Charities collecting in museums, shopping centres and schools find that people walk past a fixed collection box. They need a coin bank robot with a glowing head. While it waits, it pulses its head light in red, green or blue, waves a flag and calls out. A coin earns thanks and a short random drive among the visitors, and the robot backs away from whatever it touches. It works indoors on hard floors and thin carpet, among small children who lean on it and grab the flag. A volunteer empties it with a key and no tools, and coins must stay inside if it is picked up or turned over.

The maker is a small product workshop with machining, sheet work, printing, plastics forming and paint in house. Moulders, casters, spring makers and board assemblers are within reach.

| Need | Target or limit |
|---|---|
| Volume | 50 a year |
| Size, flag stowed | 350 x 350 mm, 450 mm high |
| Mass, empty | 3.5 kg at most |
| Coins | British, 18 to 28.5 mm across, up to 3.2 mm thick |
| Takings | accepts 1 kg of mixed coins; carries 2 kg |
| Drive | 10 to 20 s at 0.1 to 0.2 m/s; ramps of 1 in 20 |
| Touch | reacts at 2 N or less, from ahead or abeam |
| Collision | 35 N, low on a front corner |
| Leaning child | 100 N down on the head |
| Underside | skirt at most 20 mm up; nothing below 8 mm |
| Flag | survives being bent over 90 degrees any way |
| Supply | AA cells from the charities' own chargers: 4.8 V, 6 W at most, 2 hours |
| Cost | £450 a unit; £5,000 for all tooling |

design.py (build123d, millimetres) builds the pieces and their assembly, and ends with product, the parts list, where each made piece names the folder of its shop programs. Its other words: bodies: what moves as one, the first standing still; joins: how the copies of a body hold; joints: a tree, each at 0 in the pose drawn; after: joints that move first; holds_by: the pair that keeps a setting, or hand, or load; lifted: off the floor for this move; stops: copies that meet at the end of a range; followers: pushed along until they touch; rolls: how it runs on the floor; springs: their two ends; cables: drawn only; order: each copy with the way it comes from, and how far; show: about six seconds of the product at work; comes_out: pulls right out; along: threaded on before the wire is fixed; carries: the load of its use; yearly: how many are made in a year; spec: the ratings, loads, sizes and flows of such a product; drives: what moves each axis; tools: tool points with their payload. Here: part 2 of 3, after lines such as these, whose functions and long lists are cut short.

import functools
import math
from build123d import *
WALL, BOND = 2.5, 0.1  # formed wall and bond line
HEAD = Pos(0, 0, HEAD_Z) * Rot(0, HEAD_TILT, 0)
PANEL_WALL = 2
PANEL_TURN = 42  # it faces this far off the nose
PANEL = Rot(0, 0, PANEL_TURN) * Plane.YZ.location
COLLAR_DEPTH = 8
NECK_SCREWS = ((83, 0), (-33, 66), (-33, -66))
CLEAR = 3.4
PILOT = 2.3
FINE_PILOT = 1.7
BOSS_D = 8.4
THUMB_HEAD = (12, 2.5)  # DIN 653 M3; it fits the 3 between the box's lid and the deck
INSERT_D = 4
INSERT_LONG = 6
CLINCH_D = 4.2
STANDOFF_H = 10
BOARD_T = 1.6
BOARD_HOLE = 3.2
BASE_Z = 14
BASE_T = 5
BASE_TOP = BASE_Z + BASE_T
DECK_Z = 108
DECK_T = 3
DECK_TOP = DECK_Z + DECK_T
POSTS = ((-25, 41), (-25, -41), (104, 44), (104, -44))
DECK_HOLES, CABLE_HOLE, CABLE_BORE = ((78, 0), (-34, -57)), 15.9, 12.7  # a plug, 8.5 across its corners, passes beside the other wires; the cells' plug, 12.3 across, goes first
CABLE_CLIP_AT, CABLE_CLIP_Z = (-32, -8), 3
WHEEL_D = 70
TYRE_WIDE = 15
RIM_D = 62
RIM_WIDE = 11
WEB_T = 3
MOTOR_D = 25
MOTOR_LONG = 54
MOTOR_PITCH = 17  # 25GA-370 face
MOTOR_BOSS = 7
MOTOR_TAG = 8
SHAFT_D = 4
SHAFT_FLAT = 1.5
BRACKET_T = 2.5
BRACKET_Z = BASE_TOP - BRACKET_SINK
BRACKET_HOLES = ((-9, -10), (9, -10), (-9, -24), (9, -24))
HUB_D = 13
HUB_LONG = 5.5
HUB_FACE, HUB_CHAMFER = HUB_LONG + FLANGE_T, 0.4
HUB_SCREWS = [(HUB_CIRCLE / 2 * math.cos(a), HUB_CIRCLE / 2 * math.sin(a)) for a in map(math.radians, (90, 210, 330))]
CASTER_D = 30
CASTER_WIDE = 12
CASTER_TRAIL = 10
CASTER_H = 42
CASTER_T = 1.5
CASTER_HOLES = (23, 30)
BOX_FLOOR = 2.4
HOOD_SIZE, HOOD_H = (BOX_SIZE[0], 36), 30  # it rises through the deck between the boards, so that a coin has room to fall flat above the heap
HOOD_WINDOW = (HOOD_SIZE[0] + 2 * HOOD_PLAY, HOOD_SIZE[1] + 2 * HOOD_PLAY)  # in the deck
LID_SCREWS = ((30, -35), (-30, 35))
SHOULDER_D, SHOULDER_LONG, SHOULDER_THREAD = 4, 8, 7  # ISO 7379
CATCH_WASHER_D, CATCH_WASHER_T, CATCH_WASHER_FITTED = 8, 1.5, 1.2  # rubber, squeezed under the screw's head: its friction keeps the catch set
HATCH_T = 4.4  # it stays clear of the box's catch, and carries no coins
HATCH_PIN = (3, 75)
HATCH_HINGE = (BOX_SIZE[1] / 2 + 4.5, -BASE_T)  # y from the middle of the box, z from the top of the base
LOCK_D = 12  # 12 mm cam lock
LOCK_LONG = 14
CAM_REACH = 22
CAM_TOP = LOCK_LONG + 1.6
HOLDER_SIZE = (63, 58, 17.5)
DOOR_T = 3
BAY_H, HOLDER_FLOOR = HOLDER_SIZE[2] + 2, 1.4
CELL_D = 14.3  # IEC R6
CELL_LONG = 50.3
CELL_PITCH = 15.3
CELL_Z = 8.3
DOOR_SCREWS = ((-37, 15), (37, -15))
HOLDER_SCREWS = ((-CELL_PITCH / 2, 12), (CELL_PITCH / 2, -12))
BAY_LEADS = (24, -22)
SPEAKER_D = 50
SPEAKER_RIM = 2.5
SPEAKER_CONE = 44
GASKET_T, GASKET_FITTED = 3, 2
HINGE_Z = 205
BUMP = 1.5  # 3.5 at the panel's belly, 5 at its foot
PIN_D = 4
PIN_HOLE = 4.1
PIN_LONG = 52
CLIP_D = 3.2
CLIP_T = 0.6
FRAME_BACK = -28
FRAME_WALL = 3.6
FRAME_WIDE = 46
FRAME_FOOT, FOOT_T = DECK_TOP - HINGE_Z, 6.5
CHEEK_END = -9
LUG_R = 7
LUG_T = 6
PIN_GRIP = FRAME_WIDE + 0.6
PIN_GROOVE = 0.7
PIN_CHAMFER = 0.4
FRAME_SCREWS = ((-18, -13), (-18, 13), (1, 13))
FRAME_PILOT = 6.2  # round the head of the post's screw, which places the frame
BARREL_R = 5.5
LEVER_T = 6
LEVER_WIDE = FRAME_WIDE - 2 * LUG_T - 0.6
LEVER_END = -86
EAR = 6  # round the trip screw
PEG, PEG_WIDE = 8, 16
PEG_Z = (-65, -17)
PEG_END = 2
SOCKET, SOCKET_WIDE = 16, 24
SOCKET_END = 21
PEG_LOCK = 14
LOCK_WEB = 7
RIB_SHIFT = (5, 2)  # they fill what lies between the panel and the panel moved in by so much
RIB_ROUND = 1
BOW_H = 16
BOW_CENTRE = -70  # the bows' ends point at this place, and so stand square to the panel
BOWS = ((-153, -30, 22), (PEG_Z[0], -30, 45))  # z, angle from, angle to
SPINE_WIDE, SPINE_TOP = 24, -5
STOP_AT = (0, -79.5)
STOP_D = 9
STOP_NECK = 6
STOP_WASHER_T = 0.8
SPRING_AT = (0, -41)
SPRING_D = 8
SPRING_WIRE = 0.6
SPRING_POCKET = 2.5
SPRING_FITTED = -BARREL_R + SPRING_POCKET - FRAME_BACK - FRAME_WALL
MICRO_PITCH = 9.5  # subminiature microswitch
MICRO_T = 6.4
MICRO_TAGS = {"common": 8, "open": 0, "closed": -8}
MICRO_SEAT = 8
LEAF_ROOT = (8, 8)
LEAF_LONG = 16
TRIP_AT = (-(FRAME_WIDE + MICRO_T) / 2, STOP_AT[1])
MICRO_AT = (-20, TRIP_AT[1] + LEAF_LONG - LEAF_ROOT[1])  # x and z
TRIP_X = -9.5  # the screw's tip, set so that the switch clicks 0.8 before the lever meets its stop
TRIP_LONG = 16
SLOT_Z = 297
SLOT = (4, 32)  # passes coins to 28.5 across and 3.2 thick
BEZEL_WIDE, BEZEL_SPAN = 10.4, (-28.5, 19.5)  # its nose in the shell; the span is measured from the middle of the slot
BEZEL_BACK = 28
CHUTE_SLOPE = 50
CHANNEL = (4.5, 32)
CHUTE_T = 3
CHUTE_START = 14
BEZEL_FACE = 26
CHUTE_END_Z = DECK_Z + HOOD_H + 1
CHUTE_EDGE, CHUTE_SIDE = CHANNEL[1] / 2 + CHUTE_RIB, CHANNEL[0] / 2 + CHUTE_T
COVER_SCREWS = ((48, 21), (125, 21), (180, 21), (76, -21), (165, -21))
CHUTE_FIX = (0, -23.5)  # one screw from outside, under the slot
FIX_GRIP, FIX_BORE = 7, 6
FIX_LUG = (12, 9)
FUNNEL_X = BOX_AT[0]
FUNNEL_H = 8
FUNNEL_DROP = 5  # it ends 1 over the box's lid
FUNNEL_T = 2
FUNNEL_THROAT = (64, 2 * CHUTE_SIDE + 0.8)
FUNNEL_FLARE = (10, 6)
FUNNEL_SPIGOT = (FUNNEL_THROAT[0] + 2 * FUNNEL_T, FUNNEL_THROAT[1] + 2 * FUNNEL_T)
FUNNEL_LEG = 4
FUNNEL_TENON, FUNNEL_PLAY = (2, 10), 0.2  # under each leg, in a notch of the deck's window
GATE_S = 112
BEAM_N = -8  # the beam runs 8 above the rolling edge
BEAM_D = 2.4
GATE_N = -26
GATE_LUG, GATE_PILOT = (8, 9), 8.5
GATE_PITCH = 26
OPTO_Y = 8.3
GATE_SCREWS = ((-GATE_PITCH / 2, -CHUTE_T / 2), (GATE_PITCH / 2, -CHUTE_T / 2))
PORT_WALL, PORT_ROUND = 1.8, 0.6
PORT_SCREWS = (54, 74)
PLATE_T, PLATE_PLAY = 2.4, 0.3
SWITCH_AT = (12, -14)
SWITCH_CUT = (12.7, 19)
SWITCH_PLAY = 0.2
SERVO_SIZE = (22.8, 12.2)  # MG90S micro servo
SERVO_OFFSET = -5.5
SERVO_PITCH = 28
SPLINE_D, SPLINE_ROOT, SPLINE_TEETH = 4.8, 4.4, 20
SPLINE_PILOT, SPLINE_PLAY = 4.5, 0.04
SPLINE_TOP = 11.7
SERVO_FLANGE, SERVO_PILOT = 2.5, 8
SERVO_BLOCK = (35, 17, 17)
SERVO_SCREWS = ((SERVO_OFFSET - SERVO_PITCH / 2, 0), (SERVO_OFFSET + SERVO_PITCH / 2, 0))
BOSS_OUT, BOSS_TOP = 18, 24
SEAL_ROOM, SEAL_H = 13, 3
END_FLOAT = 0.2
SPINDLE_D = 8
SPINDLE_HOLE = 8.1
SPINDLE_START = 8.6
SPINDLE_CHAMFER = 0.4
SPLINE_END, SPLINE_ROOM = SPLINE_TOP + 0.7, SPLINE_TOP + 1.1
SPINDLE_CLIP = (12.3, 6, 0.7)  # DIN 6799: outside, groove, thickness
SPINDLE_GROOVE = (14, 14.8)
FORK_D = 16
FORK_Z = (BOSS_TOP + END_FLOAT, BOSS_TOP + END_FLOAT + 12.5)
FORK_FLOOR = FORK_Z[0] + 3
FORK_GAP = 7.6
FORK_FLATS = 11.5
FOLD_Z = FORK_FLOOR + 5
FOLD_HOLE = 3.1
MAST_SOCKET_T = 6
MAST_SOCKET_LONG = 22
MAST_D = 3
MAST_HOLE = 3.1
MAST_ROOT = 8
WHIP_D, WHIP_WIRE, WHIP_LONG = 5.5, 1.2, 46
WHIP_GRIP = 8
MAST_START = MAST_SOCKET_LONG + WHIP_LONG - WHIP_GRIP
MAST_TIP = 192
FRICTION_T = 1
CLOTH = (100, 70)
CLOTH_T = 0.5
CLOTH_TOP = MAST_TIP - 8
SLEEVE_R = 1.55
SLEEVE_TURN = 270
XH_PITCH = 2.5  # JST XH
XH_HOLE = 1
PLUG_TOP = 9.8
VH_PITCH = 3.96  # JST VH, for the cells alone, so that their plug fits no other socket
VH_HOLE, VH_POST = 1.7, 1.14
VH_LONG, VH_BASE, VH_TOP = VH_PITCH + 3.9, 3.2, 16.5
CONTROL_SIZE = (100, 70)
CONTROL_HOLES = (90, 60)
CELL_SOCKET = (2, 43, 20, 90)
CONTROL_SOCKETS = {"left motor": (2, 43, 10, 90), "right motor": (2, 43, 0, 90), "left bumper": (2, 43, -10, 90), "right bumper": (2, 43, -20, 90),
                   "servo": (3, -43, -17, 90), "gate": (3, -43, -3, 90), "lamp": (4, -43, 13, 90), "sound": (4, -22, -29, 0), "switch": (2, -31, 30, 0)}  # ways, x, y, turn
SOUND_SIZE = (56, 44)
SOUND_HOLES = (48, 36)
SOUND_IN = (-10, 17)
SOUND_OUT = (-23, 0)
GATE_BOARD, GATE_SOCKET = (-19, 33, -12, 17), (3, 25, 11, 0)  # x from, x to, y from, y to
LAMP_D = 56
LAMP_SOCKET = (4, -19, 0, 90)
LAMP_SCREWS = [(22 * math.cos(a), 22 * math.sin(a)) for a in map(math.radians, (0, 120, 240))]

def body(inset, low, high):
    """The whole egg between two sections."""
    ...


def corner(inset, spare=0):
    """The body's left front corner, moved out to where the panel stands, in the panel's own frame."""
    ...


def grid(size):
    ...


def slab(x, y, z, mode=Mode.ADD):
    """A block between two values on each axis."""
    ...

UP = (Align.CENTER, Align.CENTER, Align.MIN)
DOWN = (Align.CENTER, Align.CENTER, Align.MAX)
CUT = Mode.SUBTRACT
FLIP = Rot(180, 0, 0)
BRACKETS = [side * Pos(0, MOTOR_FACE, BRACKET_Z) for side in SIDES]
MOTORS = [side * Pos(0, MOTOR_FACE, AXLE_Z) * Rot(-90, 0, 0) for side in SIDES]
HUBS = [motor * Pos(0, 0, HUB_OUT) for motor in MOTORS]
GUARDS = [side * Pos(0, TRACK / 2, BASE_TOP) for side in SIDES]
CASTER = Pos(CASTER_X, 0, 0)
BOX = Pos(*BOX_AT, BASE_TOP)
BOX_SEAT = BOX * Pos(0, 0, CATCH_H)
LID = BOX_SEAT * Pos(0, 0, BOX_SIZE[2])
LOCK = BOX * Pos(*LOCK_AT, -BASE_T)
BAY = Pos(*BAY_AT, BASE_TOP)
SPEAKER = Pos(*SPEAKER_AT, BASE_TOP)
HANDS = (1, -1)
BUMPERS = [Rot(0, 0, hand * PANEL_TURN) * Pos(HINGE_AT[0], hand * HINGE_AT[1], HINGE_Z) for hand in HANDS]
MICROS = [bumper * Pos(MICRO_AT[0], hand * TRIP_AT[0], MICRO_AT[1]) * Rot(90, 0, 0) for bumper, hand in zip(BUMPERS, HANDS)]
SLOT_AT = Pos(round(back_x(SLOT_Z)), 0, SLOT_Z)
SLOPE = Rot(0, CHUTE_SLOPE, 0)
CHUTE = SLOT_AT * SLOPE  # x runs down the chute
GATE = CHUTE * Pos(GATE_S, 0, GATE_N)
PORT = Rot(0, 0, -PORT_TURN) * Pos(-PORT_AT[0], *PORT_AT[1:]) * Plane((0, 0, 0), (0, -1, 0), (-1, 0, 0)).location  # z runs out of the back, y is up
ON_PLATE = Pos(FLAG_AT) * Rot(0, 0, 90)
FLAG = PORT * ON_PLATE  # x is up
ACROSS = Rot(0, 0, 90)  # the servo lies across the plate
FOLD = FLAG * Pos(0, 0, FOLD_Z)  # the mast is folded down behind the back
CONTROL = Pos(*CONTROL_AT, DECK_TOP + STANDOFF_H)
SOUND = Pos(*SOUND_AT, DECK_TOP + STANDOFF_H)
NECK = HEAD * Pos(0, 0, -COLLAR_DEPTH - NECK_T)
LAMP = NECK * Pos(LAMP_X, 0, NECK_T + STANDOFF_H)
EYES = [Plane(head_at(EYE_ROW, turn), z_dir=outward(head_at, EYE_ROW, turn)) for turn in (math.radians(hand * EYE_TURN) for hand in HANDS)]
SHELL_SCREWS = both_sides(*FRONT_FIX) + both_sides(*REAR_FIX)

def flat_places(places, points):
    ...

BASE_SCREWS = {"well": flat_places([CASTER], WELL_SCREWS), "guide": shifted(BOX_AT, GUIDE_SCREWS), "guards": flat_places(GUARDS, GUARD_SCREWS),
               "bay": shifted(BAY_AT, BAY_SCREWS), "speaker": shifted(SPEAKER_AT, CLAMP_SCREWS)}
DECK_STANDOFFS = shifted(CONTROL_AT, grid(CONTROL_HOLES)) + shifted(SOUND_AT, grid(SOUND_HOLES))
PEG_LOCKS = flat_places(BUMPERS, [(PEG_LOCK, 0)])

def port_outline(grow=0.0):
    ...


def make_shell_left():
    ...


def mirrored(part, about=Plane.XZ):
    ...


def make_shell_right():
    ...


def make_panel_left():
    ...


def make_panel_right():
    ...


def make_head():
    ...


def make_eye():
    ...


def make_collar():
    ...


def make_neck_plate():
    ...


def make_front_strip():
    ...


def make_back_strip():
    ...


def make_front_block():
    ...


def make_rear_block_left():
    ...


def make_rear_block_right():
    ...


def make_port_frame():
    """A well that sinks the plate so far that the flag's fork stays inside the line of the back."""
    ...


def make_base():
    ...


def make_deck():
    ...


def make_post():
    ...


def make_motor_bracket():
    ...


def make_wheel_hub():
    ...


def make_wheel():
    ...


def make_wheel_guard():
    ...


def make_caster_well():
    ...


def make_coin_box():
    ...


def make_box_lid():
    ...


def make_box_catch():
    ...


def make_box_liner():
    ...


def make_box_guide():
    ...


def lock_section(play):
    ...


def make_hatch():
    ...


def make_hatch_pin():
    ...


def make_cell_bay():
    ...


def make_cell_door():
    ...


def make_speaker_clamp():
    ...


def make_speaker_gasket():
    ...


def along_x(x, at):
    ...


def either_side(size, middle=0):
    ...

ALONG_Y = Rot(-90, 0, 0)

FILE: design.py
@functools.cache
def make_bumper_frame_left():
    wall, side = FRAME_BACK + FRAME_WALL, FRAME_WIDE / 2
    stop = -BARREL_R + (STOP_AT[1] - STOP_D / 2) * math.tan(math.radians(BUMP))
    with BuildPart() as frame:
        with BuildSketch(Plane.XZ):  # the cheeks' outline, with the hinge's lugs and the foot
            Polygon((FRAME_BACK, FRAME_FOOT), (LUG_R, FRAME_FOOT), (LUG_R, FRAME_FOOT + FOOT_T), (CHEEK_END, FRAME_FOOT + FOOT_T), (CHEEK_END, CHEEK_END - LUG_R),
                    (0, -LUG_R), (0, LUG_R), (FRAME_BACK, LUG_R), align=None)
            Circle(LUG_R)
        extrude(amount=side, both=True)
        slab((wall, LUG_R), either_side(FRAME_WIDE - 2 * FRAME_WALL), (FRAME_FOOT + FOOT_T, CHEEK_END - LUG_R), CUT)
        slab((wall, LUG_R), either_side(FRAME_WIDE - 2 * LUG_T), (CHEEK_END - LUG_R, LUG_R), CUT)
        slab((wall, CHEEK_END), (-side, MICRO_SEAT - side), either_side(2 * MICRO_PITCH, MICRO_AT[1]))  # the switch's seat
        with Locations(along_x(wall, STOP_AT)):  # its shoulder takes the blow, the washer on its neck holds the lever out
            Cylinder(STOP_D / 2, stop - wall, align=UP)
            Cylinder(STOP_NECK / 2, LEVER_T - BARREL_R - wall, align=UP)
        with Locations(along_x(LEVER_T - BARREL_R, STOP_AT)):
            Cylinder(PILOT / 2, 14, align=DOWN, mode=CUT)
        with Locations(along_x(wall, SPRING_AT)):
            Cylinder(SPRING_D / 2 - SPRING_WIRE - 0.3, 5, align=UP)
        with Locations(ALONG_Y):
            Cylinder(PIN_HOLE / 2, FRAME_WIDE, mode=CUT)
        with Locations(*((x, y, FRAME_FOOT) for x, y in FRAME_SCREWS)):
            Cylinder(PILOT / 2, FOOT_T, align=UP, mode=CUT)
        with Locations((BUMPERS[0].inverse() * Pos(*POSTS[2], DECK_TOP)).position):
            Cylinder(FRAME_PILOT / 2, FOOT_T, align=UP, mode=CUT)
        with Locations(Pos(MICRO_AT[0], -side, MICRO_AT[1]) * ALONG_Y), GridLocations(0, MICRO_PITCH, 1, 2):
            Cylinder(FINE_PILOT / 2, MICRO_SEAT, align=UP, mode=CUT)
    return frame.part


def make_bumper_frame_right():
    return mirrored(make_bumper_frame_left())


@functools.cache
def make_bumper_lever_left():
    plate = (-BARREL_R, LEVER_T - BARREL_R)
    with BuildPart() as lever:
        with Locations(ALONG_Y):
            Cylinder(BARREL_R, LEVER_WIDE)
        slab(plate, either_side(LEVER_WIDE), (LEVER_END, 0))
        slab(plate, (TRIP_AT[0] - EAR, 0), (LEVER_END, TRIP_AT[1] + EAR))
        slab((0, SOCKET_END - 3), either_side(LOCK_WEB), PEG_Z)  # web between the sockets
        for z in PEG_Z:
            slab((plate[0], SOCKET_END), either_side(SOCKET_WIDE), either_side(SOCKET, z))
            slab((PEG_END - 0.5, SOCKET_END), either_side(PEG_WIDE + 0.3), (z - PEG / 2, z + PEG / 2 + 0.3), CUT)
        chamfer([e for f in lever.faces().group_by(Axis.X)[-1] for e in f.inner_wires()[0].edges()], 1)
        with Locations(ALONG_Y):
            Cylinder(PIN_HOLE / 2, LEVER_WIDE, mode=CUT)
        with Locations(along_x(plate[0], STOP_AT)):
            Cylinder(STOP_NECK / 2 + 0.5, LEVER_T, align=UP, mode=CUT)
        with Locations(along_x(plate[0], SPRING_AT)):
            Cylinder(SPRING_D / 2 + 0.4, SPRING_POCKET, align=UP, mode=CUT)
        with Locations(along_x(plate[0], TRIP_AT)):
            Cylinder(INSERT_D / 2, LEVER_T, align=UP, mode=CUT)
        with Locations((PEG_LOCK, 0, PEG_Z[0] - SOCKET / 2)):  # one screw pins both pegs
            Cylinder(CLEAR / 2, PEG_Z[1] - PEG_Z[0] + SOCKET, align=UP, mode=CUT)
            Cone(CLEAR / 2 + 0.4, CLEAR / 2, 0.4, align=UP, mode=CUT)
    return lever.part


def make_bumper_lever_right():
    return mirrored(make_bumper_lever_left())


@functools.cache
def make_panel_carrier_left():
    to_hinge, inside, reach = BUMPERS[0].inverse(), PANEL * corner(PANEL_WALL + BOND, 6), 80
    with BuildPart() as carrier:
        with BuildSketch(Plane.YZ):
            with Locations((0, SPINE_TOP)):
                Rectangle(SPINE_WIDE, SPINE_TOP - BOWS[0][0], align=(Align.CENTER, Align.MAX))
        extrude(amount=reach)
        for z, *ends in BOWS:
            with BuildSketch(Plane.XY.offset(z)):
                Polygon((BOW_CENTRE, 0), *((BOW_CENTRE + 3 * reach * math.cos(a), 3 * reach * math.sin(a)) for a in map(math.radians, ends)), align=None)
            extrude(amount=BOW_H / 2, both=True)
        add(to_hinge * Pos(-RIB_SHIFT[0], -RIB_SHIFT[1]) * inside, mode=CUT)
        add(to_hinge * inside, mode=Mode.INTERSECT)
        fillet(carrier.faces().filter_by(GeomType.BSPLINE).sort_by(Axis.X)[0].edges(), RIB_ROUND)
        for z in PEG_Z:
            slab((PEG_END, reach), either_side(PEG_WIDE), either_side(PEG, z))
        add(to_hinge * inside, mode=Mode.INTERSECT)
        chamfer(carrier.edges().filter_by_position(Axis.X, PEG_END - 0.01, PEG_END + 0.01).filter_by(GeomType.LINE), 0.6)
        with Locations((PEG_LOCK, 0, PEG_Z[0])):
            Cylinder(CLEAR / 2, PEG, mode=CUT)
        with Locations((PEG_LOCK, 0, PEG_Z[1])):
            Cylinder(INSERT_D / 2, PEG, mode=CUT)
    return carrier.part


def make_panel_carrier_right():
    return mirrored(make_panel_carrier_left())


def make_hinge_pin():
    with BuildPart() as pin:
        Cylinder(PIN_D / 2, PIN_LONG)
        chamfer(pin.edges().filter_by(GeomType.CIRCLE), PIN_CHAMFER)
        with BuildSketch(*(Plane.XY.offset(hand * (PIN_GRIP + PIN_GROOVE) / 2) for hand in HANDS)):  # grooves for DIN 6799 clips
            Circle(PIN_D)
            Circle(CLIP_D / 2, mode=CUT)
        extrude(amount=PIN_GROOVE / 2, both=True, mode=CUT)
    return pin.part


def make_bumper_spring():
    with BuildPart() as spring:
        Cylinder(SPRING_D / 2, SPRING_FITTED, align=UP)
        Cylinder(SPRING_D / 2 - SPRING_WIRE, SPRING_FITTED, align=UP, mode=CUT)
    return spring.part


# ---------------------------------------------------------------- coin path
def make_slot_bezel():
    to_chute = CHUTE.inverse()
    with BuildPart() as bezel:
        slab((-BEZEL_FACE, BEZEL_FACE), either_side(BEZEL_WIDE - 2 * BOND), (BEZEL_SPAN[0] + BOND, BEZEL_SPAN[1] - BOND))
        add(to_chute * body(-1, 0.6, 1.0), mode=Mode.INTERSECT)
        with BuildPart():
            slab((-30, BEZEL_FACE), either_side(BEZEL_BACK), (BEZEL_SPAN[0] - 3, BEZEL_SPAN[1] + 3))
            add(to_chute * body(WALL + BOND, 0.6, 1.0), mode=Mode.INTERSECT)
        Box(60, *SLOT, mode=CUT)
        with BuildSketch(Plane.YZ.offset(-12)):  # bevelled entry
            Rectangle(SLOT[0] + 3.6, SLOT[1] + 3)
        with BuildSketch(Plane.YZ.offset(CHUTE_START - 2)):
            Rectangle(*SLOT)
        loft(mode=CUT)
        slab((CHUTE_START, BEZEL_FACE), (-CHUTE_SIDE - 0.2, CHUTE_SIDE + 0.2), (-CHUTE_EDGE - 0.2, CHUTE_EDGE + 0.2), CUT)
        chamfer(bezel.faces().sort_by(Axis.X)[-1].inner_wires()[0].edges(), 0.8)
        with Locations(along_x(BEZEL_FACE - FIX_GRIP, CHUTE_FIX)):
            Cylinder(CLEAR / 2, FIX_GRIP, align=UP, mode=CUT)
            Cylinder(FIX_BORE / 2, BEZEL_FACE, align=DOWN, mode=CUT)
    return bezel.part


def chute_outline():
    """The chute seen from its side, with its screw lugs; its nose is cut level."""
    slope = math.radians(CHUTE_SLOPE)
    end = lambda n: (SLOT_Z - CHUTE_END_Z + n * math.cos(slope)) / math.sin(slope)
    with BuildSketch() as outline:
        Polygon((CHUTE_START, -CHUTE_EDGE), (end(-CHUTE_EDGE), -CHUTE_EDGE), (end(CHUTE_EDGE), CHUTE_EDGE), (CHUTE_START, CHUTE_EDGE), align=None)
        fillet(outline.vertices(), 1)
        with Locations(*COVER_SCREWS):
            Circle(BOSS_D / 2)
        with Locations((GATE_S, BEAM_N)):
            Circle(BEAM_D / 2, mode=CUT)
    return outline.sketch


def make_chute():
    side = Plane(SLOPE * Plane.XZ.location)
    with BuildPart() as chute:
        with BuildSketch(side.offset(-CHANNEL[0] / 2)):
            add(chute_outline())
            with Locations(*((GATE_S + s, GATE_N) for s, _ in GATE_SCREWS)):  # lugs for the gate's board
                Rectangle(*GATE_LUG, align=(Align.CENTER, Align.MIN))
            with Locations(*COVER_SCREWS):
                Circle(PILOT / 2, mode=CUT)
        extrude(amount=CHANNEL[0] + CHUTE_T)
        with Locations(SLOPE):
            Box(600, *CHANNEL, mode=CUT)
            lug, foot = (BEZEL_FACE, BEZEL_FACE + FIX_LUG[0]), CHUTE_FIX[1] - FIX_LUG[1] / 2
            slab(lug, (-CHUTE_SIDE, CHANNEL[0] / 2), (foot, 1 - CHUTE_EDGE))
            slab(lug, either_side(2 * CHUTE_SIDE), (foot, -CHUTE_EDGE - 0.3))
            with Locations(along_x(BEZEL_FACE, CHUTE_FIX)):
                Cylinder(PILOT / 2, FIX_LUG[0], align=UP, mode=CUT)
            with Locations(*((GATE_S + s, y, GATE_N) for s, y in GATE_SCREWS)):
                Cylinder(PILOT / 2, GATE_PILOT, align=UP, mode=CUT)
    return chute.part


def make_chute_cover():
    with BuildPart() as cover:
        with BuildSketch():
            add(chute_outline())
            with Locations(*COVER_SCREWS):
                Circle(CLEAR / 2, mode=CUT)
        extrude(amount=CHUTE_T)
    return cover.part


def make_funnel():
    """Leads the chute's nose in as the shell is lowered, and leaves no gap that a coin could pass."""
    mouth = [size + flare for size, flare in zip(FUNNEL_THROAT, FUNNEL_FLARE)]
    span, wide = HOOD_WINDOW[0], mouth[1] + 2 * FUNNEL_T
    with BuildPart() as funnel:
        with BuildSketch() as plan:
            RectangleRounded(span + 2 * FUNNEL_LEG, wide, FUNNEL_T)
        extrude(amount=FUNNEL_H)
        with BuildSketch():
            RectangleRounded(*FUNNEL_SPIGOT, FUNNEL_T)
        extrude(amount=-FUNNEL_DROP)
        chamfer(funnel.faces().sort_by(Axis.Z)[0].edges(), 0.5)
        Box(*FUNNEL_THROAT, FUNNEL_DROP, align=DOWN, mode=CUT)
        with BuildSketch():
            Rectangle(*FUNNEL_THROAT)
        with BuildSketch(Plane.XY.offset(FUNNEL_H)):
            Rectangle(*mouth)
        loft(mode=CUT)
        with BuildSketch():  # legs
            add(plan.sketch)
            Rectangle(span, wide, mode=CUT)
        extrude(amount=-HOOD_H)
        with Locations((0, 0, -HOOD_H)), GridLocations(span + FUNNEL_TENON[0], 0, 2, 1):
            Box(*FUNNEL_TENON, DECK_T, align=DOWN)
        chamfer(funnel.edges().group_by(Axis.Z)[0], 0.4)
    return funnel.part


def make_gate_housing():
    beam = BEAM_N - GATE_N
    with BuildPart() as housing:
        Box(GATE_PITCH - 8.4, 2 * OPTO_Y + 7, beam + 6, align=UP)
        slab((-20, 20), (-CHUTE_SIDE - 0.2, CHUTE_SIDE + 0.2), (-CHUTE_EDGE - GATE_N, 40), CUT)
        with GridLocations(0, 2 * OPTO_Y, 1, 2):
            Box(5.4, 3, beam + 4, align=UP, mode=CUT)
        with Locations((0, 0, beam)):
            Cylinder(BEAM_D / 2, 2 * OPTO_Y, rotation=(90, 0, 0), mode=CUT)
    return housing.part


# ---------------------------------------------------------------- flag, about the servo's flange
def make_flag_mount():
    """The service port's plate, about the middle of its inner face."""
    with BuildPart() as mount:
        with BuildSketch():
            add(port_outline(-BOND - PORT_WALL - PLATE_PLAY))
            with Locations(*grid(PORT_SCREWS)):
                Circle(CLEAR / 2, mode=CUT)
            with Locations(SWITCH_AT):
                Rectangle(SWITCH_CUT[0] + SWITCH_PLAY, SWITCH_CUT[1] + SWITCH_PLAY, mode=CUT)
        extrude(amount=PLATE_T)
        with Locations(ON_PLATE * ACROSS):
            Cylinder(BOSS_OUT / 2, BOSS_TOP, align=UP)
            with Locations((SERVO_OFFSET, 0)):
                Box(*SERVO_BLOCK, align=UP)
            slab((SERVO_OFFSET - SERVO_SIZE[0] / 2 - 0.2, SPINDLE_CLIP[0] / 2 + 0.2), either_side(SPINDLE_CLIP[0] + 0.4), (0, SPINDLE_GROOVE[1] + END_FLOAT), CUT)
            Cylinder(SPINDLE_HOLE / 2, BOSS_TOP, align=UP, mode=CUT)
            with Locations((0, 0, FORK_Z[0] - SEAL_H)):
                Cylinder(SEAL_ROOM / 2, SEAL_H, align=UP, mode=CUT)
            with Locations(*SERVO_SCREWS):
                Cylinder(FINE_PILOT / 2, SERVO_PILOT, align=UP, mode=CUT)
    return mount.part


def spline_outline(play=0):
    radii = ((SPLINE_D + play) / 2, (SPLINE_ROOT + play) / 2)
    return [(radii[k % 2] * math.cos(math.pi * k / SPLINE_TEETH), radii[k % 2] * math.sin(math.pi * k / SPLINE_TEETH)) for k in range(2 * SPLINE_TEETH)]


def make_flag_spindle():
    with BuildPart() as spindle:
        with BuildSketch(Plane.XZ):
            Polygon((SPLINE_PILOT / 2, SPINDLE_START), (SPINDLE_D / 2 - SPINDLE_CHAMFER, SPINDLE_START), (SPINDLE_D / 2, SPINDLE_START + SPINDLE_CHAMFER), (SPINDLE_D / 2, FORK_Z[0]),
                    (FORK_D / 2, FORK_Z[0]), (FORK_D / 2, FORK_Z[1]), (0, FORK_Z[1]), (0, SPLINE_ROOM), (SPLINE_PILOT / 2, SPLINE_ROOM), align=None)
            with Locations((SPINDLE_CLIP[1] / 2, SPINDLE_GROOVE[0])):
                Rectangle(SPINDLE_D, SPINDLE_GROOVE[1] - SPINDLE_GROOVE[0], align=Align.MIN, mode=CUT)
        revolve(axis=Axis.Z)
        with BuildSketch(Plane.XY.offset(SPINDLE_START)):  # socket for the servo's 20-tooth spline
            Polygon(*spline_outline(SPLINE_PLAY), align=None)
        extrude(amount=SPLINE_END - SPINDLE_START, mode=CUT)
        slab((-10, 10), (-FORK_GAP / 2, FORK_GAP / 2), (FORK_FLOOR, FORK_Z[1]), CUT)
        for hand in HANDS:
            slab((-10, 10), (hand * FORK_FLATS / 2, hand * 10), (FORK_FLOOR, FORK_Z[1]), CUT)
        with Locations((0, 0, FOLD_Z)):
            Cylinder(FOLD_HOLE / 2, FORK_D, rotation=(90, 0, 0), mode=CUT)
    return spindle.part


def make_mast_socket():
    reach = FOLD_Z - FORK_FLOOR - 0.1  # its sides stop on the fork's floor, folded and upright
    with BuildPart() as socket:
        with BuildSketch(Plane.XZ):
            Circle(reach)
            Rectangle(MAST_SOCKET_LONG, 2 * reach, align=(Align.MAX, Align.CENTER))
            Circle(FOLD_HOLE / 2, mode=CUT)
        extrude(amount=MAST_SOCKET_T / 2, both=True)
        with Locations(along_x(-MAST_ROOT, (0, 0))):
            Cylinder(MAST_HOLE / 2, MAST_SOCKET_LONG, align=DOWN, mode=CUT)
    return socket.part


def make_flag():
    with BuildPart() as flag:
        Box(CLOTH[0], CLOTH[1], CLOTH_T, align=Align.MIN)
        with BuildSketch(Plane.YZ):  # sleeve round the mast
            Rectangle(CLOTH[1], CLOTH_T, align=Align.MIN)
        revolve(axis=Axis((0, 0, CLOTH_T + SLEEVE_R), (0, 1, 0)), revolution_arc=SLEEVE_TURN)
    return flag.part


# ---------------------------------------------------------------- circuit boards
def socket_place(socket):
    return Pos(*socket[1:3]) * Rot(0, 0, socket[3])


def socket_pins(socket, pitch=XH_PITCH):
    return flat_places([socket_place(socket)], [((k - (socket[0] - 1) / 2) * pitch, 0) for k in range(socket[0])])


OPTO_PINS = [(x, hand * OPTO_Y) for hand in HANDS for x in (-1.27, 1.27)]


def bare_board(outline, screws, pins):
    with BuildPart() as board:
        with BuildSketch():
            add(outline)
            with Locations(*screws):
                Circle(BOARD_HOLE / 2, mode=CUT)
            with Locations(*pins):
                Circle(XH_HOLE / 2, mode=CUT)
        extrude(amount=BOARD_T)
    return board.part


def make_control_board():
    plain = bare_board(RectangleRounded(*CONTROL_SIZE, 3), grid(CONTROL_HOLES), [pin for socket in CONTROL_SOCKETS.values() for pin in socket_pins(socket)])
    with BuildPart() as board:
        add(plain)
        with Locations(*socket_pins(CELL_SOCKET, VH_PITCH)):
            Cylinder(VH_HOLE / 2, BOARD_T, align=UP, mode=CUT)
    return board.part


def make_gate_board():
    x0, x1, y0, y1 = GATE_BOARD
    return bare_board(Pos((x0 + x1) / 2, (y0 + y1) / 2) * RectangleRounded(x1 - x0, y1 - y0, 2), GATE_SCREWS, socket_pins(GATE_SOCKET) + OPTO_PINS)


def make_lamp_board():
    return bare_board(Circle(LAMP_D / 2), LAMP_SCREWS, socket_pins(LAMP_SOCKET))


# ---------------------------------------------------------------- bought units
def make_gearmotor():
    with BuildPart() as motor:
        Cylinder(MOTOR_D / 2, 23, align=DOWN)
        chamfer(motor.edges().filter_by(GeomType.CIRCLE), 0.5)
        Cylinder(MOTOR_D / 2 - 0.3, MOTOR_LONG, align=DOWN)
        Cylinder(3.2, MOTOR_LONG + 2, align=DOWN)
        Cylinder(MOTOR_BOSS / 2, 2.5, align=UP)
        with Locations((0, 0, -MOTOR_LONG)), GridLocations(2 * MOTOR_TAG, 0, 2, 1):
            Box(0.5, 2.5, 4, align=DOWN)
        with GridLocations(MOTOR_PITCH, 0, 2, 1):
            Cylinder(1.5, 5, align=DOWN, mode=CUT)
        Cylinder(SHAFT_D / 2 + 0.02, 16.2, mode=CUT)
    return motor.part


def make_motor_shaft():
    with BuildPart() as shaft:
        with Locations((0, 0, -8)):
            Cylinder(SHAFT_D / 2 - 0.015, 20, align=UP)
        chamfer(shaft.edges().sort_by(Axis.Z)[-1], 0.3)
        slab((-3, 3), (-SHAFT_FLAT, -3), (4, 12), CUT)
    return shaft.part


def make_tyre():
    with BuildPart() as tyre:
        with BuildSketch(Plane.XZ) as section:
            with Locations((WHEEL_D / 2, 0)):
                Rectangle((WHEEL_D - RIM_D) / 2 + 2.2, TYRE_WIDE, align=(Align.MAX, Align.CENTER))
                fillet(section.vertices().group_by(Axis.X)[-1], 2)
                with GridLocations(0, 5, 1, 2):
                    Rectangle(1.6, 1.2, mode=CUT)
            Rectangle(0.97 * RIM_D, RIM_WIDE, mode=CUT)  # stretched over the rim
        revolve(axis=Axis.Z)
    return tyre.part


def make_caster_plate():
    with BuildPart() as plate:
        with BuildSketch(Plane.XY.offset(CASTER_H)):
            RectangleRounded(CASTER_HOLES[0] + 9, CASTER_HOLES[1] + 8, 4)
            with Locations(*grid(CASTER_HOLES)):
                Circle(CLEAR / 2, mode=CUT)
        extrude(amount=-CASTER_T)
        with Locations((0, 0, CASTER_H)):
            Cylinder(12, 4.5, align=DOWN)  # ball race
            Cylinder(3, 8, align=DOWN)
        with Locations((0, 0, CASTER_H - 7.2)):
            Cylinder(4.5, 1.2, align=DOWN)
    return plate.part


def make_caster_fork():
    top, half = CASTER_H - 4.55, CASTER_WIDE / 2 + 0.3
    with BuildPart() as fork:
        with BuildSketch(Plane.XZ):
            with Locations((-CASTER_TRAIL, CASTER_D / 2)):
                Circle(5)
            with Locations((0, top - 1)):
                Rectangle(18, 2)
            make_hull()
        extrude(amount=half + 1.5, both=True)
        slab((-30, 30), (-half, half), (0, top), CUT)
        with Locations((0, 0, top)):
            Cylinder(12, 2.6, align=DOWN)
            Cylinder(3.04, 2.6, align=DOWN, mode=CUT)
        with Locations((-CASTER_TRAIL, 0, CASTER_D / 2)):
            Cylinder(2, 2 * half + 5, rotation=(90, 0, 0))
    return fork.part


def make_caster_wheel():
    with BuildPart() as wheel:
        Cylinder(CASTER_D / 2, CASTER_WIDE)
        fillet(wheel.edges().filter_by(GeomType.CIRCLE), 3)
        Cylinder(2.05, CASTER_WIDE, mode=CUT)
    return wheel.part


def make_lock():
    with BuildPart() as lock:
        extrude(lock_section(0), LOCK_LONG)
        Cylinder(8.5, 2, align=DOWN)
        chamfer(lock.edges().sort_by(Axis.Z)[0], 1)
        Cylinder(4.04, 40, mode=CUT)
    return lock.part


def make_lock_barrel():
    with BuildPart() as barrel:
        with Locations((0, 0, -2.05)):
            Cylinder(4, LOCK_LONG + 2.15, align=UP)
            Cylinder(5, 0.5, align=DOWN)
        with Locations((0, 0, LOCK_LONG + 0.1)):
            Box(5, 5, 1.4, align=UP)
            Cylinder(1.5, 12, mode=CUT)
        Box(1.4, 5.5, 12, mode=CUT)  # keyway
    return barrel.part


def make_lock_cam():
    top, foot = CAM_TOP, BASE_T + 0.05
    with BuildPart() as cam:
        with BuildSketch(Plane.YZ):
            Polygon((5, top), (-12.5, top), (-12.5, foot + 1.5), (-CAM_REACH, foot + 1.5), (-CAM_REACH, foot), (-11, foot), (-11, top - 1.5), (5, top - 1.5), align=None)
        extrude(amount=5, both=True)
        fillet(cam.edges().filter_by(Axis.Z).filter_by(lambda e: abs(e.center().Y + 12) > 5), 3)
        Box(5.05, 5.05, 40, mode=CUT)
    return cam.part


def make_cell_holder():
    with BuildPart() as holder:
        with BuildSketch(Plane.XY.offset(BAY_H)):
            RectangleRounded(*HOLDER_SIZE[:2], 1.5)
        extrude(amount=-HOLDER_SIZE[2])
        with Locations((0, 0, CELL_Z)), GridLocations(CELL_PITCH, 0, 4, 1):
            Cylinder(CELL_D / 2 + 0.2, CELL_LONG + 4, rotation=(90, 0, 0), mode=CUT)
            Box(CELL_D - 0.5, CELL_LONG + 4, CELL_D, align=DOWN, mode=CUT)
            with GridLocations(0, CELL_LONG + 2, 1, 2):  # contacts
                Cylinder(3, 2, rotation=(90, 0, 0))
        with Locations(*HOLDER_SCREWS):
            Cylinder(3, BAY_H - HOLDER_FLOOR, align=UP, mode=CUT)
            Cylinder(1.55, BAY_H, align=UP, mode=CUT)
        with Locations((*BAY_LEADS, BAY_H)), GridLocations(0, 4, 1, 2):
            Box(2, 0.5, 3, align=UP)
    return holder.part


def make_cell():
    with BuildPart() as cell:
        Cylinder(CELL_D / 2, CELL_LONG - 1.2, align=UP)
        chamfer(cell.edges().filter_by(GeomType.CIRCLE), 0.4)
        Cylinder(2.55, CELL_LONG, align=UP)
    return cell.part


def make_speaker():
    with BuildPart() as speaker:
        with BuildSketch(Plane.XZ):
            Polygon((SPEAKER_CONE / 2, 0), (SPEAKER_D / 2, 0), (SPEAKER_D / 2, SPEAKER_RIM), (22.5, SPEAKER_RIM), (13, 10), (12, 10), (12, 17), (0, 17), (0, 4.5), (6, 6.5), align=None)
        revolve(axis=Axis.Z)
        with Locations((15, 0, 6)), GridLocations(0, 8, 1, 2):
            Box(2.5, 0.5, 7, align=UP)
    return speaker.part


def make_main_switch():
    with BuildPart() as switch:
        Box(21, 15, 2, align=UP)
        Box(*SWITCH_CUT[::-1], 11, align=DOWN)
        with GridLocations(7, 0, 2, 1):
            Box(0.8, 4.8, 17.1, align=DOWN)
        with BuildSketch(Plane.XZ):
            Polygon((-8.3, 2), (8.3, 2), (8.3, 5.1), (-8.3, 3.1), align=None)
        extrude(amount=5, both=True)
        with BuildSketch(Plane.XZ):  # its spring wings
            edge, panel = SWITCH_CUT[1] / 2, PLATE_T
            Polygon((-edge - 0.6, -panel), (-edge, -panel - 5), (edge, -panel - 5), (edge + 0.6, -panel), align=None)
        extrude(amount=2.5, both=True)
    return switch.part


def make_microswitch():
    with BuildPart() as switch:
        slab((-2.9, 7.3), (-9.9, 9.9), (-MICRO_T / 2, MICRO_T / 2))
        with Locations(*((0, y) for y in MICRO_TAGS.values())):
            Box(6.4, 0.5, 3, align=(Align.MAX, Align.CENTER, Align.CENTER))
        with Locations(LEAF_ROOT), Locations((0, 0, -2.6), (0, 0, 2.6)):  # the lever's bearings
            Box(2.4, 2.4, 1.2)
        with Locations(LEAF_ROOT):
            Cylinder(0.52, MICRO_T, mode=CUT)
        with GridLocations(0, MICRO_PITCH, 1, 2):
            Cylinder(1.2, MICRO_T, mode=CUT)
        slab((4.5, 7.3), (0.5, 3.5), (-1.5, 1.5), CUT)
    return switch.part


def make_microswitch_lever():
    rise = TRIP_X - MICRO_AT[0] - LEAF_ROOT[0] - 0.4
    with BuildPart() as lever:
        with Locations(LEAF_ROOT):
            Cylinder(0.5, MICRO_T)
            with Locations((rise, -LEAF_LONG)):
                Cylinder(0.4, 3.6)
            with Locations(Rot(0, 0, math.degrees(math.atan2(rise, LEAF_LONG)))):
                Box(0.3, math.hypot(rise, LEAF_LONG), 3.6, align=(Align.CENTER, Align.MAX, Align.CENTER))
                slab((-2.4, 0), (-7, -5.4), (-1.2, 1.2))  # plunger
    return lever.part


def make_servo():
    with BuildPart() as servo:
        with Locations((SERVO_OFFSET, 0, 4.2)):
            Box(*SERVO_SIZE, 22.7, align=DOWN)
        with Locations((SERVO_OFFSET, 0)):
            Box(SERVO_PITCH + 4.4, SERVO_SIZE[1], SERVO_FLANGE, align=DOWN)
        Cylinder(5.9, 8.2, align=UP)
        with Locations((-6.3, 0)):
            Cylinder(2.6, 8.2, align=UP)
        with Locations(*SERVO_SCREWS):
            Cylinder(1.15, 6, mode=CUT)
        with Locations((0, 0, 3.9)):
            Cylinder(SPLINE_D / 2 + 0.08, 6, align=UP, mode=CUT)
    return servo.part


def make_servo_shaft():
    with BuildPart() as shaft:
        with Locations((0, 0, 4)):
            Cylinder(SPLINE_D / 2 + 0.05, 4.2, align=UP)
        with BuildSketch(Plane.XY.offset(SPLINE_TOP)):
            Polygon(*spline_outline(), align=None)
        extrude(amount=-3.5)
        with Locations((0, 0, SPLINE_TOP)):
            Cylinder(1, 6, align=DOWN, mode=CUT)
    return shaft.part


def make_shaft_seal():
    with BuildPart() as seal:
        with BuildSketch(Plane.XZ):
            Polygon((3.85, 1), (5.8, 0), (6.1, 0.4), (4.9, 1.2), (6, 1.4), (6, 3), (3.85, 3), align=None)
        revolve(axis=Axis.Z)
    return seal.part


def make_grommet():
    bore, body, barb = CABLE_BORE / 2, CABLE_HOLE / 2 - 0.1, -DECK_T - 0.2
    with BuildPart() as grommet:
        with BuildSketch(Plane.XZ):
            Polygon((bore, 1), (bore + 0.6, 1.6), (body + 1.4, 1.6), (body + 1.4, 0), (body, 0), (body, barb), (body + 0.5, barb), (body - 0.4, barb - 2), (bore, barb - 2), align=None)
        revolve(axis=Axis.Z)
        with Locations((0, 0, -0.5)), PolarLocations(0, 2, angular_range=180):  # slits between its fingers
            Box(2 * CABLE_HOLE, 1, 10, align=DOWN, mode=CUT)
    return grommet.part

def make_cable_clip():
    with BuildPart() as clip:
        with BuildSketch(Plane.XZ):
            with Locations((0, CABLE_CLIP_Z)):
                Circle(2.8)
            Rectangle(14, 1, align=(Align.CENTER, Align.MIN))
            with Locations((0, CABLE_CLIP_Z)):
                Circle(1.8, mode=CUT)
                Rectangle(4, 2.4, align=(Align.MAX, Align.CENTER), mode=CUT)
        extrude(amount=4, both=True)
    return clip.part


def make_rod(long):
    with BuildPart() as rod:
        Cylinder(MAST_D / 2, long, align=UP)
        chamfer(rod.edges().filter_by(GeomType.CIRCLE), 0.3)
    return rod.part


def make_mast_spring():
    pitch = WHIP_WIRE + 0.02
    with BuildPart() as spring:
        with BuildLine():
            coil = Helix(pitch, WHIP_LONG - WHIP_WIRE, (WHIP_D - WHIP_WIRE) / 2, center=(0, 0, WHIP_WIRE / 2))
        with BuildSketch(Plane(coil @ 0, z_dir=coil % 0)):
            Circle(WHIP_WIRE / 2)
        sweep(is_frenet=True)
    return spring.part


def make_mast_cap():
    with BuildPart() as cap:
        Cylinder(2.8, 7, align=DOWN)
        fillet(cap.edges().sort_by(Axis.Z)[-1], 2)
        with Locations((0, 0, -1.5)):
            Cylinder(MAST_D / 2 - 0.06, 7, align=DOWN, mode=CUT)
    return cap.part


def make_opto():
    with BuildPart() as opto:
        with Locations((0, 0, BEAM_N - GATE_N + 1.2)):
            Box(4.5, 1.6, 5.7, align=DOWN)
        with Locations((0, -0.6, BEAM_N - GATE_N)):
            Sphere(0.75)
        with Locations((0, 0, -BOARD_T - 1)), GridLocations(2.54, 0, 2, 1):
            Cylinder(0.4, BEAM_N - GATE_N, align=UP)
    return opto.part


def make_sound_module():
    with BuildPart() as module:
        with BuildSketch():
            RectangleRounded(*SOUND_SIZE, 2)
            with Locations(*grid(SOUND_HOLES)):
                Circle(BOARD_HOLE / 2, mode=CUT)
        extrude(amount=BOARD_T)
        slab((13, 28), (-7, 7), (BOARD_T, 8.6))  # USB socket with its memory
        slab((28, 42), (-7.5, 7.5), (2, 8.4))
        slab((-6, 4), (-5, 5), (BOARD_T, 3.2))  # decoder
        slab((-16, -11), (-12, -6), (BOARD_T, 3.4))  # amplifier
        with Locations((0, -14, BOARD_T)):
            Cylinder(3.2, 7, align=UP)
        with Locations((*SOUND_IN, BOARD_T)):  # plug for supply and serial line
            Box(12.4, 5.8, PLUG_TOP, align=UP)
        with Locations((*SOUND_OUT, BOARD_T)):  # the speaker's plug
            Box(5.8, 7.4, PLUG_TOP, align=UP)
    return module.part


@functools.cache
def make_socket(ways):
    long = (ways - 1) * XH_PITCH + 4.9
    with BuildPart() as socket:
        slab((-long / 2, long / 2), (-3.4, 2.35), (0, 7))
        slab((0.8 - long / 2, long / 2 - 0.8), (-2.6, 1.5), (2, 7), CUT)
        slab((-0.6, 0.6), (0, 3), (3, 7), CUT)  # keyway
        with GridLocations(XH_PITCH, 0, ways, 1):
            Cylinder(0.45, 3.2, align=DOWN)
    return socket.part


@functools.cache
def make_plug(ways):
    long = (ways - 1) * XH_PITCH + 4.9
    with BuildPart() as plug:
        slab((0.8 - long / 2, long / 2 - 0.8), (-2.62, 1.52), (2, PLUG_TOP))
        slab((-0.5, 0.5), (0, 2.2), (3.2, PLUG_TOP))  # key
        slab((-long / 2, long / 2), (-2.62, 1.52), (PLUG_TOP - 1, PLUG_TOP))
    return plug.part


def make_cell_socket():
    with BuildPart() as socket:
        slab(either_side(VH_LONG), (-4.8, 2), (0, VH_BASE))
        slab(either_side(VH_PITCH + 1.5), (2, 3.7), (0, 9.4))  # the latch's wall, which keys the plug
        with Locations((0, 0, -3.7)), GridLocations(VH_PITCH, 0, 2, 1):
            Box(VH_POST, VH_POST, 14.6, align=UP)
    return socket.part


def make_cell_plug():
    with BuildPart() as plug:
        slab(either_side(VH_LONG), (-4.8, 1.9), (VH_BASE, VH_TOP))
        slab(either_side(VH_PITCH), (1.9, 5.7), (10, 12))  # latch
        slab(either_side(VH_PITCH), (3.8, 5.7), (5, VH_TOP))
        with Locations((0, 0, VH_BASE)), GridLocations(VH_PITCH, 0, 2, 1):
            Box(VH_POST - 0.04, VH_POST - 0.04, 9, align=UP, mode=CUT)
    return plug.part


# ---------------------------------------------------------------- standard parts
@functools.cache
def make_screw(d, long, head, high, point=False):
    with BuildPart() as screw:
        Cylinder(head / 2, high, align=UP)
        fillet(screw.edges().sort_by(Axis.Z)[-1], 0.5 * high)
        Cylinder(d / 2, long, align=DOWN)
        chamfer(screw.edges().sort_by(Axis.Z)[0], (0.3 if point else 0.12) * d)
        with Locations((0, 0, high)), PolarLocations(0, 2, angular_range=180):
            Box(0.55 * head, 0.12 * head, 0.5 * high, align=DOWN, mode=CUT)
    return screw.part


def make_pan_screw(long):
    return make_screw(3, long, 5.6, 2.4)


def make_tapping_screw(d, long):
    return make_screw(d, long, *{2.2: (4.2, 1.8), 2.9: (5.5, 2.4)}[d], True)


def make_button_screw(long):
    with BuildPart() as screw:
        Cylinder(2.85, 1.65, align=UP)
        fillet(screw.edges().sort_by(Axis.Z)[-1], 1.4)
        Cylinder(1.5, long, align=DOWN)
        with BuildSketch(Plane.XY.offset(1.65)):
            RegularPolygon(1, 6, major_radius=False)
        extrude(amount=-1.1, mode=CUT)
    return screw.part


def make_cap_screw(long):
    with BuildPart() as screw:
        Cylinder(2.75, 3, align=UP)
        Cylinder(1.5, long, align=DOWN)
        chamfer(screw.edges().group_by(Axis.Z)[0] + screw.edges().group_by(Axis.Z)[-1], 0.3)
        with BuildSketch(Plane.XY.offset(3)):
            RegularPolygon(1.25, 6, major_radius=False)
        extrude(amount=-1.6, mode=CUT)
    return screw.part


def make_thumb_screw(long):
    with BuildPart() as screw:
        Cylinder(THUMB_HEAD[0] / 2, THUMB_HEAD[1], align=UP)
        chamfer(screw.edges().filter_by(GeomType.CIRCLE), 0.3)
        with PolarLocations(THUMB_HEAD[0] / 2, 24):  # knurl
            Box(0.8, 0.6, THUMB_HEAD[1], align=UP, mode=CUT)
        Cylinder(1.5, long, align=DOWN)
        chamfer(screw.edges().sort_by(Axis.Z)[0], 0.3)
    return screw.part


def make_shoulder_screw():
    with BuildPart() as screw:
        Cylinder(3.5, 3, align=UP)
        Cylinder(SHOULDER_D / 2 - 0.01, SHOULDER_LONG, align=DOWN)
        Cylinder(1.5, SHOULDER_LONG + SHOULDER_THREAD, align=DOWN)
        chamfer(screw.edges().group_by(Axis.Z)[0] + screw.edges().group_by(Axis.Z)[-1], 0.3)
        with BuildSketch(Plane.XY.offset(3)):
            RegularPolygon(1, 6, major_radius=False)
        extrude(amount=-1.8, mode=CUT)
    return screw.part


def make_set_screw(long):
    with BuildPart() as screw:
        Cylinder(1.5, long, align=DOWN)
        chamfer(screw.edges().sort_by(Axis.Z)[0], 0.35)
        with BuildSketch():
            RegularPolygon(0.75, 6, major_radius=False)
        extrude(amount=-1.5, mode=CUT)
    return screw.part


def make_ring(outer, bore, high, align=UP):
    with BuildPart() as ring:
        Cylinder(outer / 2, high, align=align)
        Cylinder(bore / 2, high, align=align, mode=CUT)
    return ring.part


def make_nut(flats, bore, high):
    with BuildPart() as nut:
        with BuildSketch():
            RegularPolygon(flats / 2, 6, major_radius=False)
            Circle(bore / 2, mode=CUT)
        extrude(amount=high)
    return nut.part


def make_clinch_nut():
    with BuildPart() as nut:
        Cylinder(3.15, 1.5, align=UP)
        Cylinder(CLINCH_D / 2, 0.9, align=DOWN)
        Cylinder(1.5, 4, mode=CUT)
    return nut.part


def make_clip(outer, groove, thick):
    with BuildPart() as clip:
        with BuildSketch():
            Circle(outer / 2)
            Circle(groove / 2, mode=CUT)
            Rectangle(outer, 0.85 * groove, align=(Align.MIN, Align.CENTER), mode=CUT)
        extrude(amount=thick)
    return clip.part


# ---------------------------------------------------------------- the robot
def from_above(place, points, z=0):
    return [place * Pos(x, y, z) for x, y in points]


def from_below(place, points, z=0):
    return [place * Pos(x, y, z) * FLIP for x, y in points]


def handed(x, at):
    """A place on each bumper, facing forward."""
    return [bumper * along_x(x, (hand * at[0], at[1])) for bumper, hand in zip(BUMPERS, HANDS)]


FLOOR = Location()
WHEEL_MIDDLE = Pos(0, 0, HUB_FACE + WEB_T - RIM_WIDE / 2)
CASTER_AXLE = CASTER * Pos(-CASTER_TRAIL, 0, CASTER_D / 2)
HATCH_AXIS = BOX * along_x(-HATCH_PIN[1] / 2, HATCH_HINGE)
CELLS = [BAY * Pos((k - 1.5) * CELL_PITCH, 0, CELL_Z) * Rot(90 + 180 * k, 0, 0) * Pos(0, 0, -CELL_LONG / 2) for k in range(4)]
SWITCH = PORT * Pos(*SWITCH_AT, PLATE_T) * Rot(0, 0, 90)
SERVO_SEAT = FLAG * ACROSS
FOLD_AXIS = FOLD * Rot(-90, 0, 0)
MAST = FOLD * Rot(0, -90, 0)  # z runs along the mast
CELL_INLET = CONTROL * Pos(0, 0, BOARD_T) * socket_place(CELL_SOCKET)
SOCKETS = {name: (socket[0], CONTROL * Pos(0, 0, BOARD_T) * socket_place(socket)) for name, socket in CONTROL_SOCKETS.items()}
SOCKETS["gate end"] = (GATE_SOCKET[0], GATE * socket_place(GATE_SOCKET))
SOCKETS["lamp end"] = (LAMP_SOCKET[0], LAMP * socket_place(LAMP_SOCKET) * FLIP)
STANDOFFS = from_above(FLOOR, DECK_STANDOFFS, DECK_TOP) + from_above(LAMP, LAMP_SCREWS, -STANDOFF_H)
INSERTS = (from_below(FLOOR, SHELL_SCREWS, BASE_TOP) + from_below(HEAD, NECK_SCREWS, -COLLAR_DEPTH) + from_below(BAY, DOOR_SCREWS)
           + from_above(FLOOR, PEG_LOCKS, HINGE_Z + PEG_Z[1] + PEG / 2) + handed(LEVER_T - BARREL_R, TRIP_AT)
           + from_above(PORT, grid(PORT_SCREWS)) + from_above(LID, LID_SCREWS) + [BOX_SEAT * FLIP])


def sockets_of(ways):
    return [place for count, place in SOCKETS.values() if count == ways]


if __name__ == "__main__":
    bracket, gearmotor, motor_shaft, hub, wheel, tyre, guard = make_motor_bracket(), make_gearmotor(), make_motor_shaft(), make_wheel_hub(), make_wheel(), make_tyre(), make_wheel_guard()
    post, pin, spring, microswitch, leaf, eye, cell, opto = make_post(), make_hinge_pin(), make_bumper_spring(), make_microswitch(), make_microswitch_lever(), make_eye(), make_cell(), make_opto()
    clinch_nut, clip, set_screw, motor_screw, standoff = make_clinch_nut(), make_clip(7, CLIP_D, CLIP_T), make_set_screw(HUB_D / 2 - SHAFT_FLAT), make_button_screw(6), make_nut(5.5, 3, STANDOFF_H)
    insert, stop_washer, friction_washer = make_ring(INSERT_D, 3, INSERT_LONG, DOWN), make_ring(9, 3.2, STOP_WASHER_T), make_ring(8, 3.2, FRICTION_T, DOWN)
    assembly = Compound(children=[
        Pos(0, 0, BASE_Z) * make_base(),  # Base-1
        FLOOR * make_shell_left(),  # Shell left-1
        FLOOR * make_shell_right(),  # Shell right-1
        PANEL * make_panel_left(),  # Panel left-1
        Rot(0, 0, -PANEL_TURN) * Plane.YZ.location * make_panel_right(),  # Panel right-1
        HEAD * make_head(),  # Head-1
        *[HEAD * seat.location * Pos(0, 0, BOND) * eye for seat in EYES],  # Eye
        HEAD * make_collar(),  # Collar-1
        NECK * make_neck_plate(),  # Neck plate-1
        FLOOR * make_front_strip(),  # Front strip-1
        FLOOR * make_back_strip(),  # Back strip-1
        FLOOR * make_front_block(),  # Front block-1
        FLOOR * make_rear_block_left(),  # Rear block left-1
        FLOOR * make_rear_block_right(),  # Rear block right-1
        PORT * make_port_frame(),  # Port frame-1
        Pos(0, 0, DECK_Z) * make_deck(),  # Deck-1
        *[place * make_grommet() for place in from_above(FLOOR, DECK_HOLES, DECK_TOP)],  # Grommet
        Pos(*CABLE_CLIP_AT, DECK_TOP) * make_cable_clip(),  # Cable clip-1
        *[place * post for place in from_above(FLOOR, POSTS, BASE_TOP)],  # Post
        *[place * bracket for place in BRACKETS],  # Motor bracket
        *[place * gearmotor for place in MOTORS],  # Gearmotor
        *[place * motor_shaft for place in MOTORS],  # Motor shaft
        *[place * hub for place in HUBS],  # Wheel hub
        *[place * wheel for place in HUBS],  # Wheel
        *[place * WHEEL_MIDDLE * tyre for place in HUBS],  # Tyre
        *[place * guard for place in GUARDS],  # Wheel guard
        CASTER * Pos(0, 0, BASE_TOP) * make_caster_well(),  # Caster well-1
        CASTER * make_caster_plate(),  # Caster plate-1
        CASTER * make_caster_fork(),  # Caster fork-1
        CASTER_AXLE * Rot(90, 0, 0) * make_caster_wheel(),  # Caster wheel-1
        BOX * make_box_guide(),  # Box guide-1
        BOX_SEAT * make_coin_box(),  # Coin box-1
        BOX_SEAT * Pos(0, 0, BOX_FLOOR) * make_box_liner(),  # Box liner-1
        LID * make_box_lid(),  # Box lid-1
        BOX * make_box_catch(),  # Box catch-1
        BOX_SEAT * Pos(0, 0, -SHOULDER_LONG) * make_ring(CATCH_WASHER_D, SHOULDER_D + 0.2, CATCH_WASHER_T),  # Catch washer-1
        BOX * make_hatch(),  # Hatch-1
        HATCH_AXIS * make_hatch_pin(),  # Hatch pin-1
        LOCK * make_lock(),  # Lock-1
        LOCK * make_lock_barrel(),  # Lock barrel-1
        LOCK * make_lock_cam(),  # Lock cam-1
        LOCK * Pos(0, 0, HATCH_T) * make_nut(18, LOCK_D, 6),  # Lock nut-1
        BAY * make_cell_bay(),  # Cell bay-1
        BAY * make_cell_holder(),  # Cell holder-1
        *[place * cell for place in CELLS],  # Cell
        BAY * Pos(0, 0, -DOOR_T) * make_cell_door(),  # Cell door-1
        SPEAKER * make_speaker_gasket(),  # Speaker gasket-1
        SPEAKER * Pos(0, 0, GASKET_FITTED) * make_speaker(),  # Speaker-1
        SPEAKER * make_speaker_clamp(),  # Speaker clamp-1
        SWITCH * make_main_switch(),  # Main switch-1
        BUMPERS[0] * make_bumper_frame_left(),  # Bumper frame left-1
        BUMPERS[1] * make_bumper_frame_right(),  # Bumper frame right-1
        BUMPERS[0] * make_bumper_lever_left(),  # Bumper lever left-1
        BUMPERS[1] * make_bumper_lever_right(),  # Bumper lever right-1
        BUMPERS[0] * make_panel_carrier_left(),  # Panel carrier left-1
        BUMPERS[1] * make_panel_carrier_right(),  # Panel carrier right-1
        *[place * ALONG_Y * pin for place in BUMPERS],  # Hinge pin
        *[place * ALONG_Y * end * Pos(0, 0, PIN_GRIP / 2) * clip for place in BUMPERS for end in (FLOOR, FLIP)],  # Clip
        *[place * spring for place in handed(FRAME_BACK + FRAME_WALL, SPRING_AT)],  # Bumper spring
        *[place * stop_washer for place in handed(LEVER_T - BARREL_R, STOP_AT)],  # Stop washer
        *[place * make_set_screw(TRIP_LONG) for place in handed(TRIP_X + TRIP_LONG, TRIP_AT)],  # Trip screw
        *[place * make_nut(5.5, 3, 2.4) for place in handed(LEVER_T - BARREL_R, TRIP_AT)],  # Trip nut
        *[place * microswitch for place in MICROS],  # Microswitch
        *[place * leaf for place in MICROS],  # Microswitch lever
        CHUTE * make_slot_bezel(),  # Slot bezel-1
        SLOT_AT * make_chute(),  # Chute-1
        CHUTE * Plane.XZ.offset(-CHUTE_SIDE).location * make_chute_cover(),  # Chute cover-1
        Pos(FUNNEL_X, 0, DECK_TOP + HOOD_H) * make_funnel(),  # Funnel-1
        GATE * make_gate_housing(),  # Gate housing-1
        GATE * Pos(0, 0, -BOARD_T) * make_gate_board(),  # Gate board-1
        GATE * Pos(0, OPTO_Y) * opto,  # Gate LED-1
        GATE * Rot(0, 0, 180) * Pos(0, OPTO_Y) * opto,  # Gate phototransistor-1
        PORT * make_flag_mount(),  # Flag mount-1
        SERVO_SEAT * make_servo(),  # Servo-1
        SERVO_SEAT * make_servo_shaft(),  # Servo shaft-1
        FLAG * make_flag_spindle(),  # Flag spindle-1
        SERVO_SEAT * Pos(0, 0, SPINDLE_GROOVE[0]) * make_clip(*SPINDLE_CLIP),  # Spindle clip-1
        FLAG * Pos(0, 0, FORK_Z[0] - SEAL_H) * make_shaft_seal(),  # Shaft seal-1
        FOLD * make_mast_socket(),  # Mast socket-1
        *[FOLD_AXIS * side * Pos(0, 0, FORK_GAP / 2) * friction_washer for side in (FLOOR, FLIP)],  # Friction washer
        FOLD_AXIS * FLIP * Pos(0, 0, FORK_FLATS / 2) * make_nut(5.5, 3, 4),  # Fold nut-1
        MAST * Pos(0, 0, MAST_ROOT) * make_rod(MAST_SOCKET_LONG + WHIP_GRIP - MAST_ROOT),  # Mast stub-1
        MAST * Pos(0, 0, MAST_SOCKET_LONG) * make_mast_spring(),  # Mast spring-1
        MAST * Pos(0, 0, MAST_START) * make_rod(MAST_TIP - MAST_START - 1.5),  # Mast-1
        MAST * Pos(0, 0, MAST_TIP) * make_mast_cap(),  # Mast cap-1
        FOLD * Pos(-CLOTH_TOP, 0, CLOTH_T + SLEEVE_R) * Rot(0, 0, 90) * FLIP * make_flag(),  # Flag-1
        CONTROL * make_control_board(),  # Control board-1
        LAMP * make_lamp_board(),  # Lamp board-1
        SOUND * make_sound_module(),  # Sound module-1
        CELL_INLET * make_cell_socket(),  # Cell socket-1
        CELL_INLET * make_cell_plug(),  # Cell plug-1
        *[place * make_socket(2) for place in sockets_of(2)],  # Socket 2-way
        *[place * make_socket(3) for place in sockets_of(3)],  # Socket 3-way
        *[place * make_socket(4) for place in sockets_of(4)],  # Socket 4-way
        *[place * make_plug(2) for place in sockets_of(2)],  # Plug 2-way
        *[place * make_plug(3) for place in sockets_of(3)],  # Plug 3-way
        *[place * make_plug(4) for place in sockets_of(4)],  # Plug 4-way
        *[place * standoff for place in STANDOFFS],  # Standoff
        *[place * insert for place in INSERTS],  # Insert
        *[place * clinch_nut for side in BRACKETS for place in from_above(side, BRACKET_HOLES, BRACKET_T)],  # Clinch nut
        *[place * make_pan_screw(8) for side in BRACKETS for place in from_below(side, BRACKET_HOLES, BASE_Z - BRACKET_Z)],  # Bracket screw
        *[side * Pos(hand * MOTOR_PITCH / 2, 0, BRACKET_T) * motor_screw for side in MOTORS for hand in HANDS],  # Motor screw
        *[side * Pos(0, -HUB_D / 2, HUB_LONG / 2) * Rot(90, 0, 0) * set_screw for side in HUBS],  # Set screw
        *[place * make_pan_screw(8) for side in HUBS for place in from_above(side, HUB_SCREWS, HUB_FACE + WEB_T)],  # Wheel screw
        *[place * make_tapping_screw(2.9, 13) for group in BASE_SCREWS.values() for place in from_below(FLOOR, group, BASE_Z)],  # Base screw
        *[place * make_tapping_screw(2.9, 9.5) for place in from_below(CASTER, grid(CASTER_HOLES), CASTER_H - CASTER_T)],  # Caster screw
        *[place * make_tapping_screw(2.9, 9.5) for place in from_below(BAY, HOLDER_SCREWS, BAY_H - HOLDER_FLOOR)],  # Holder screw
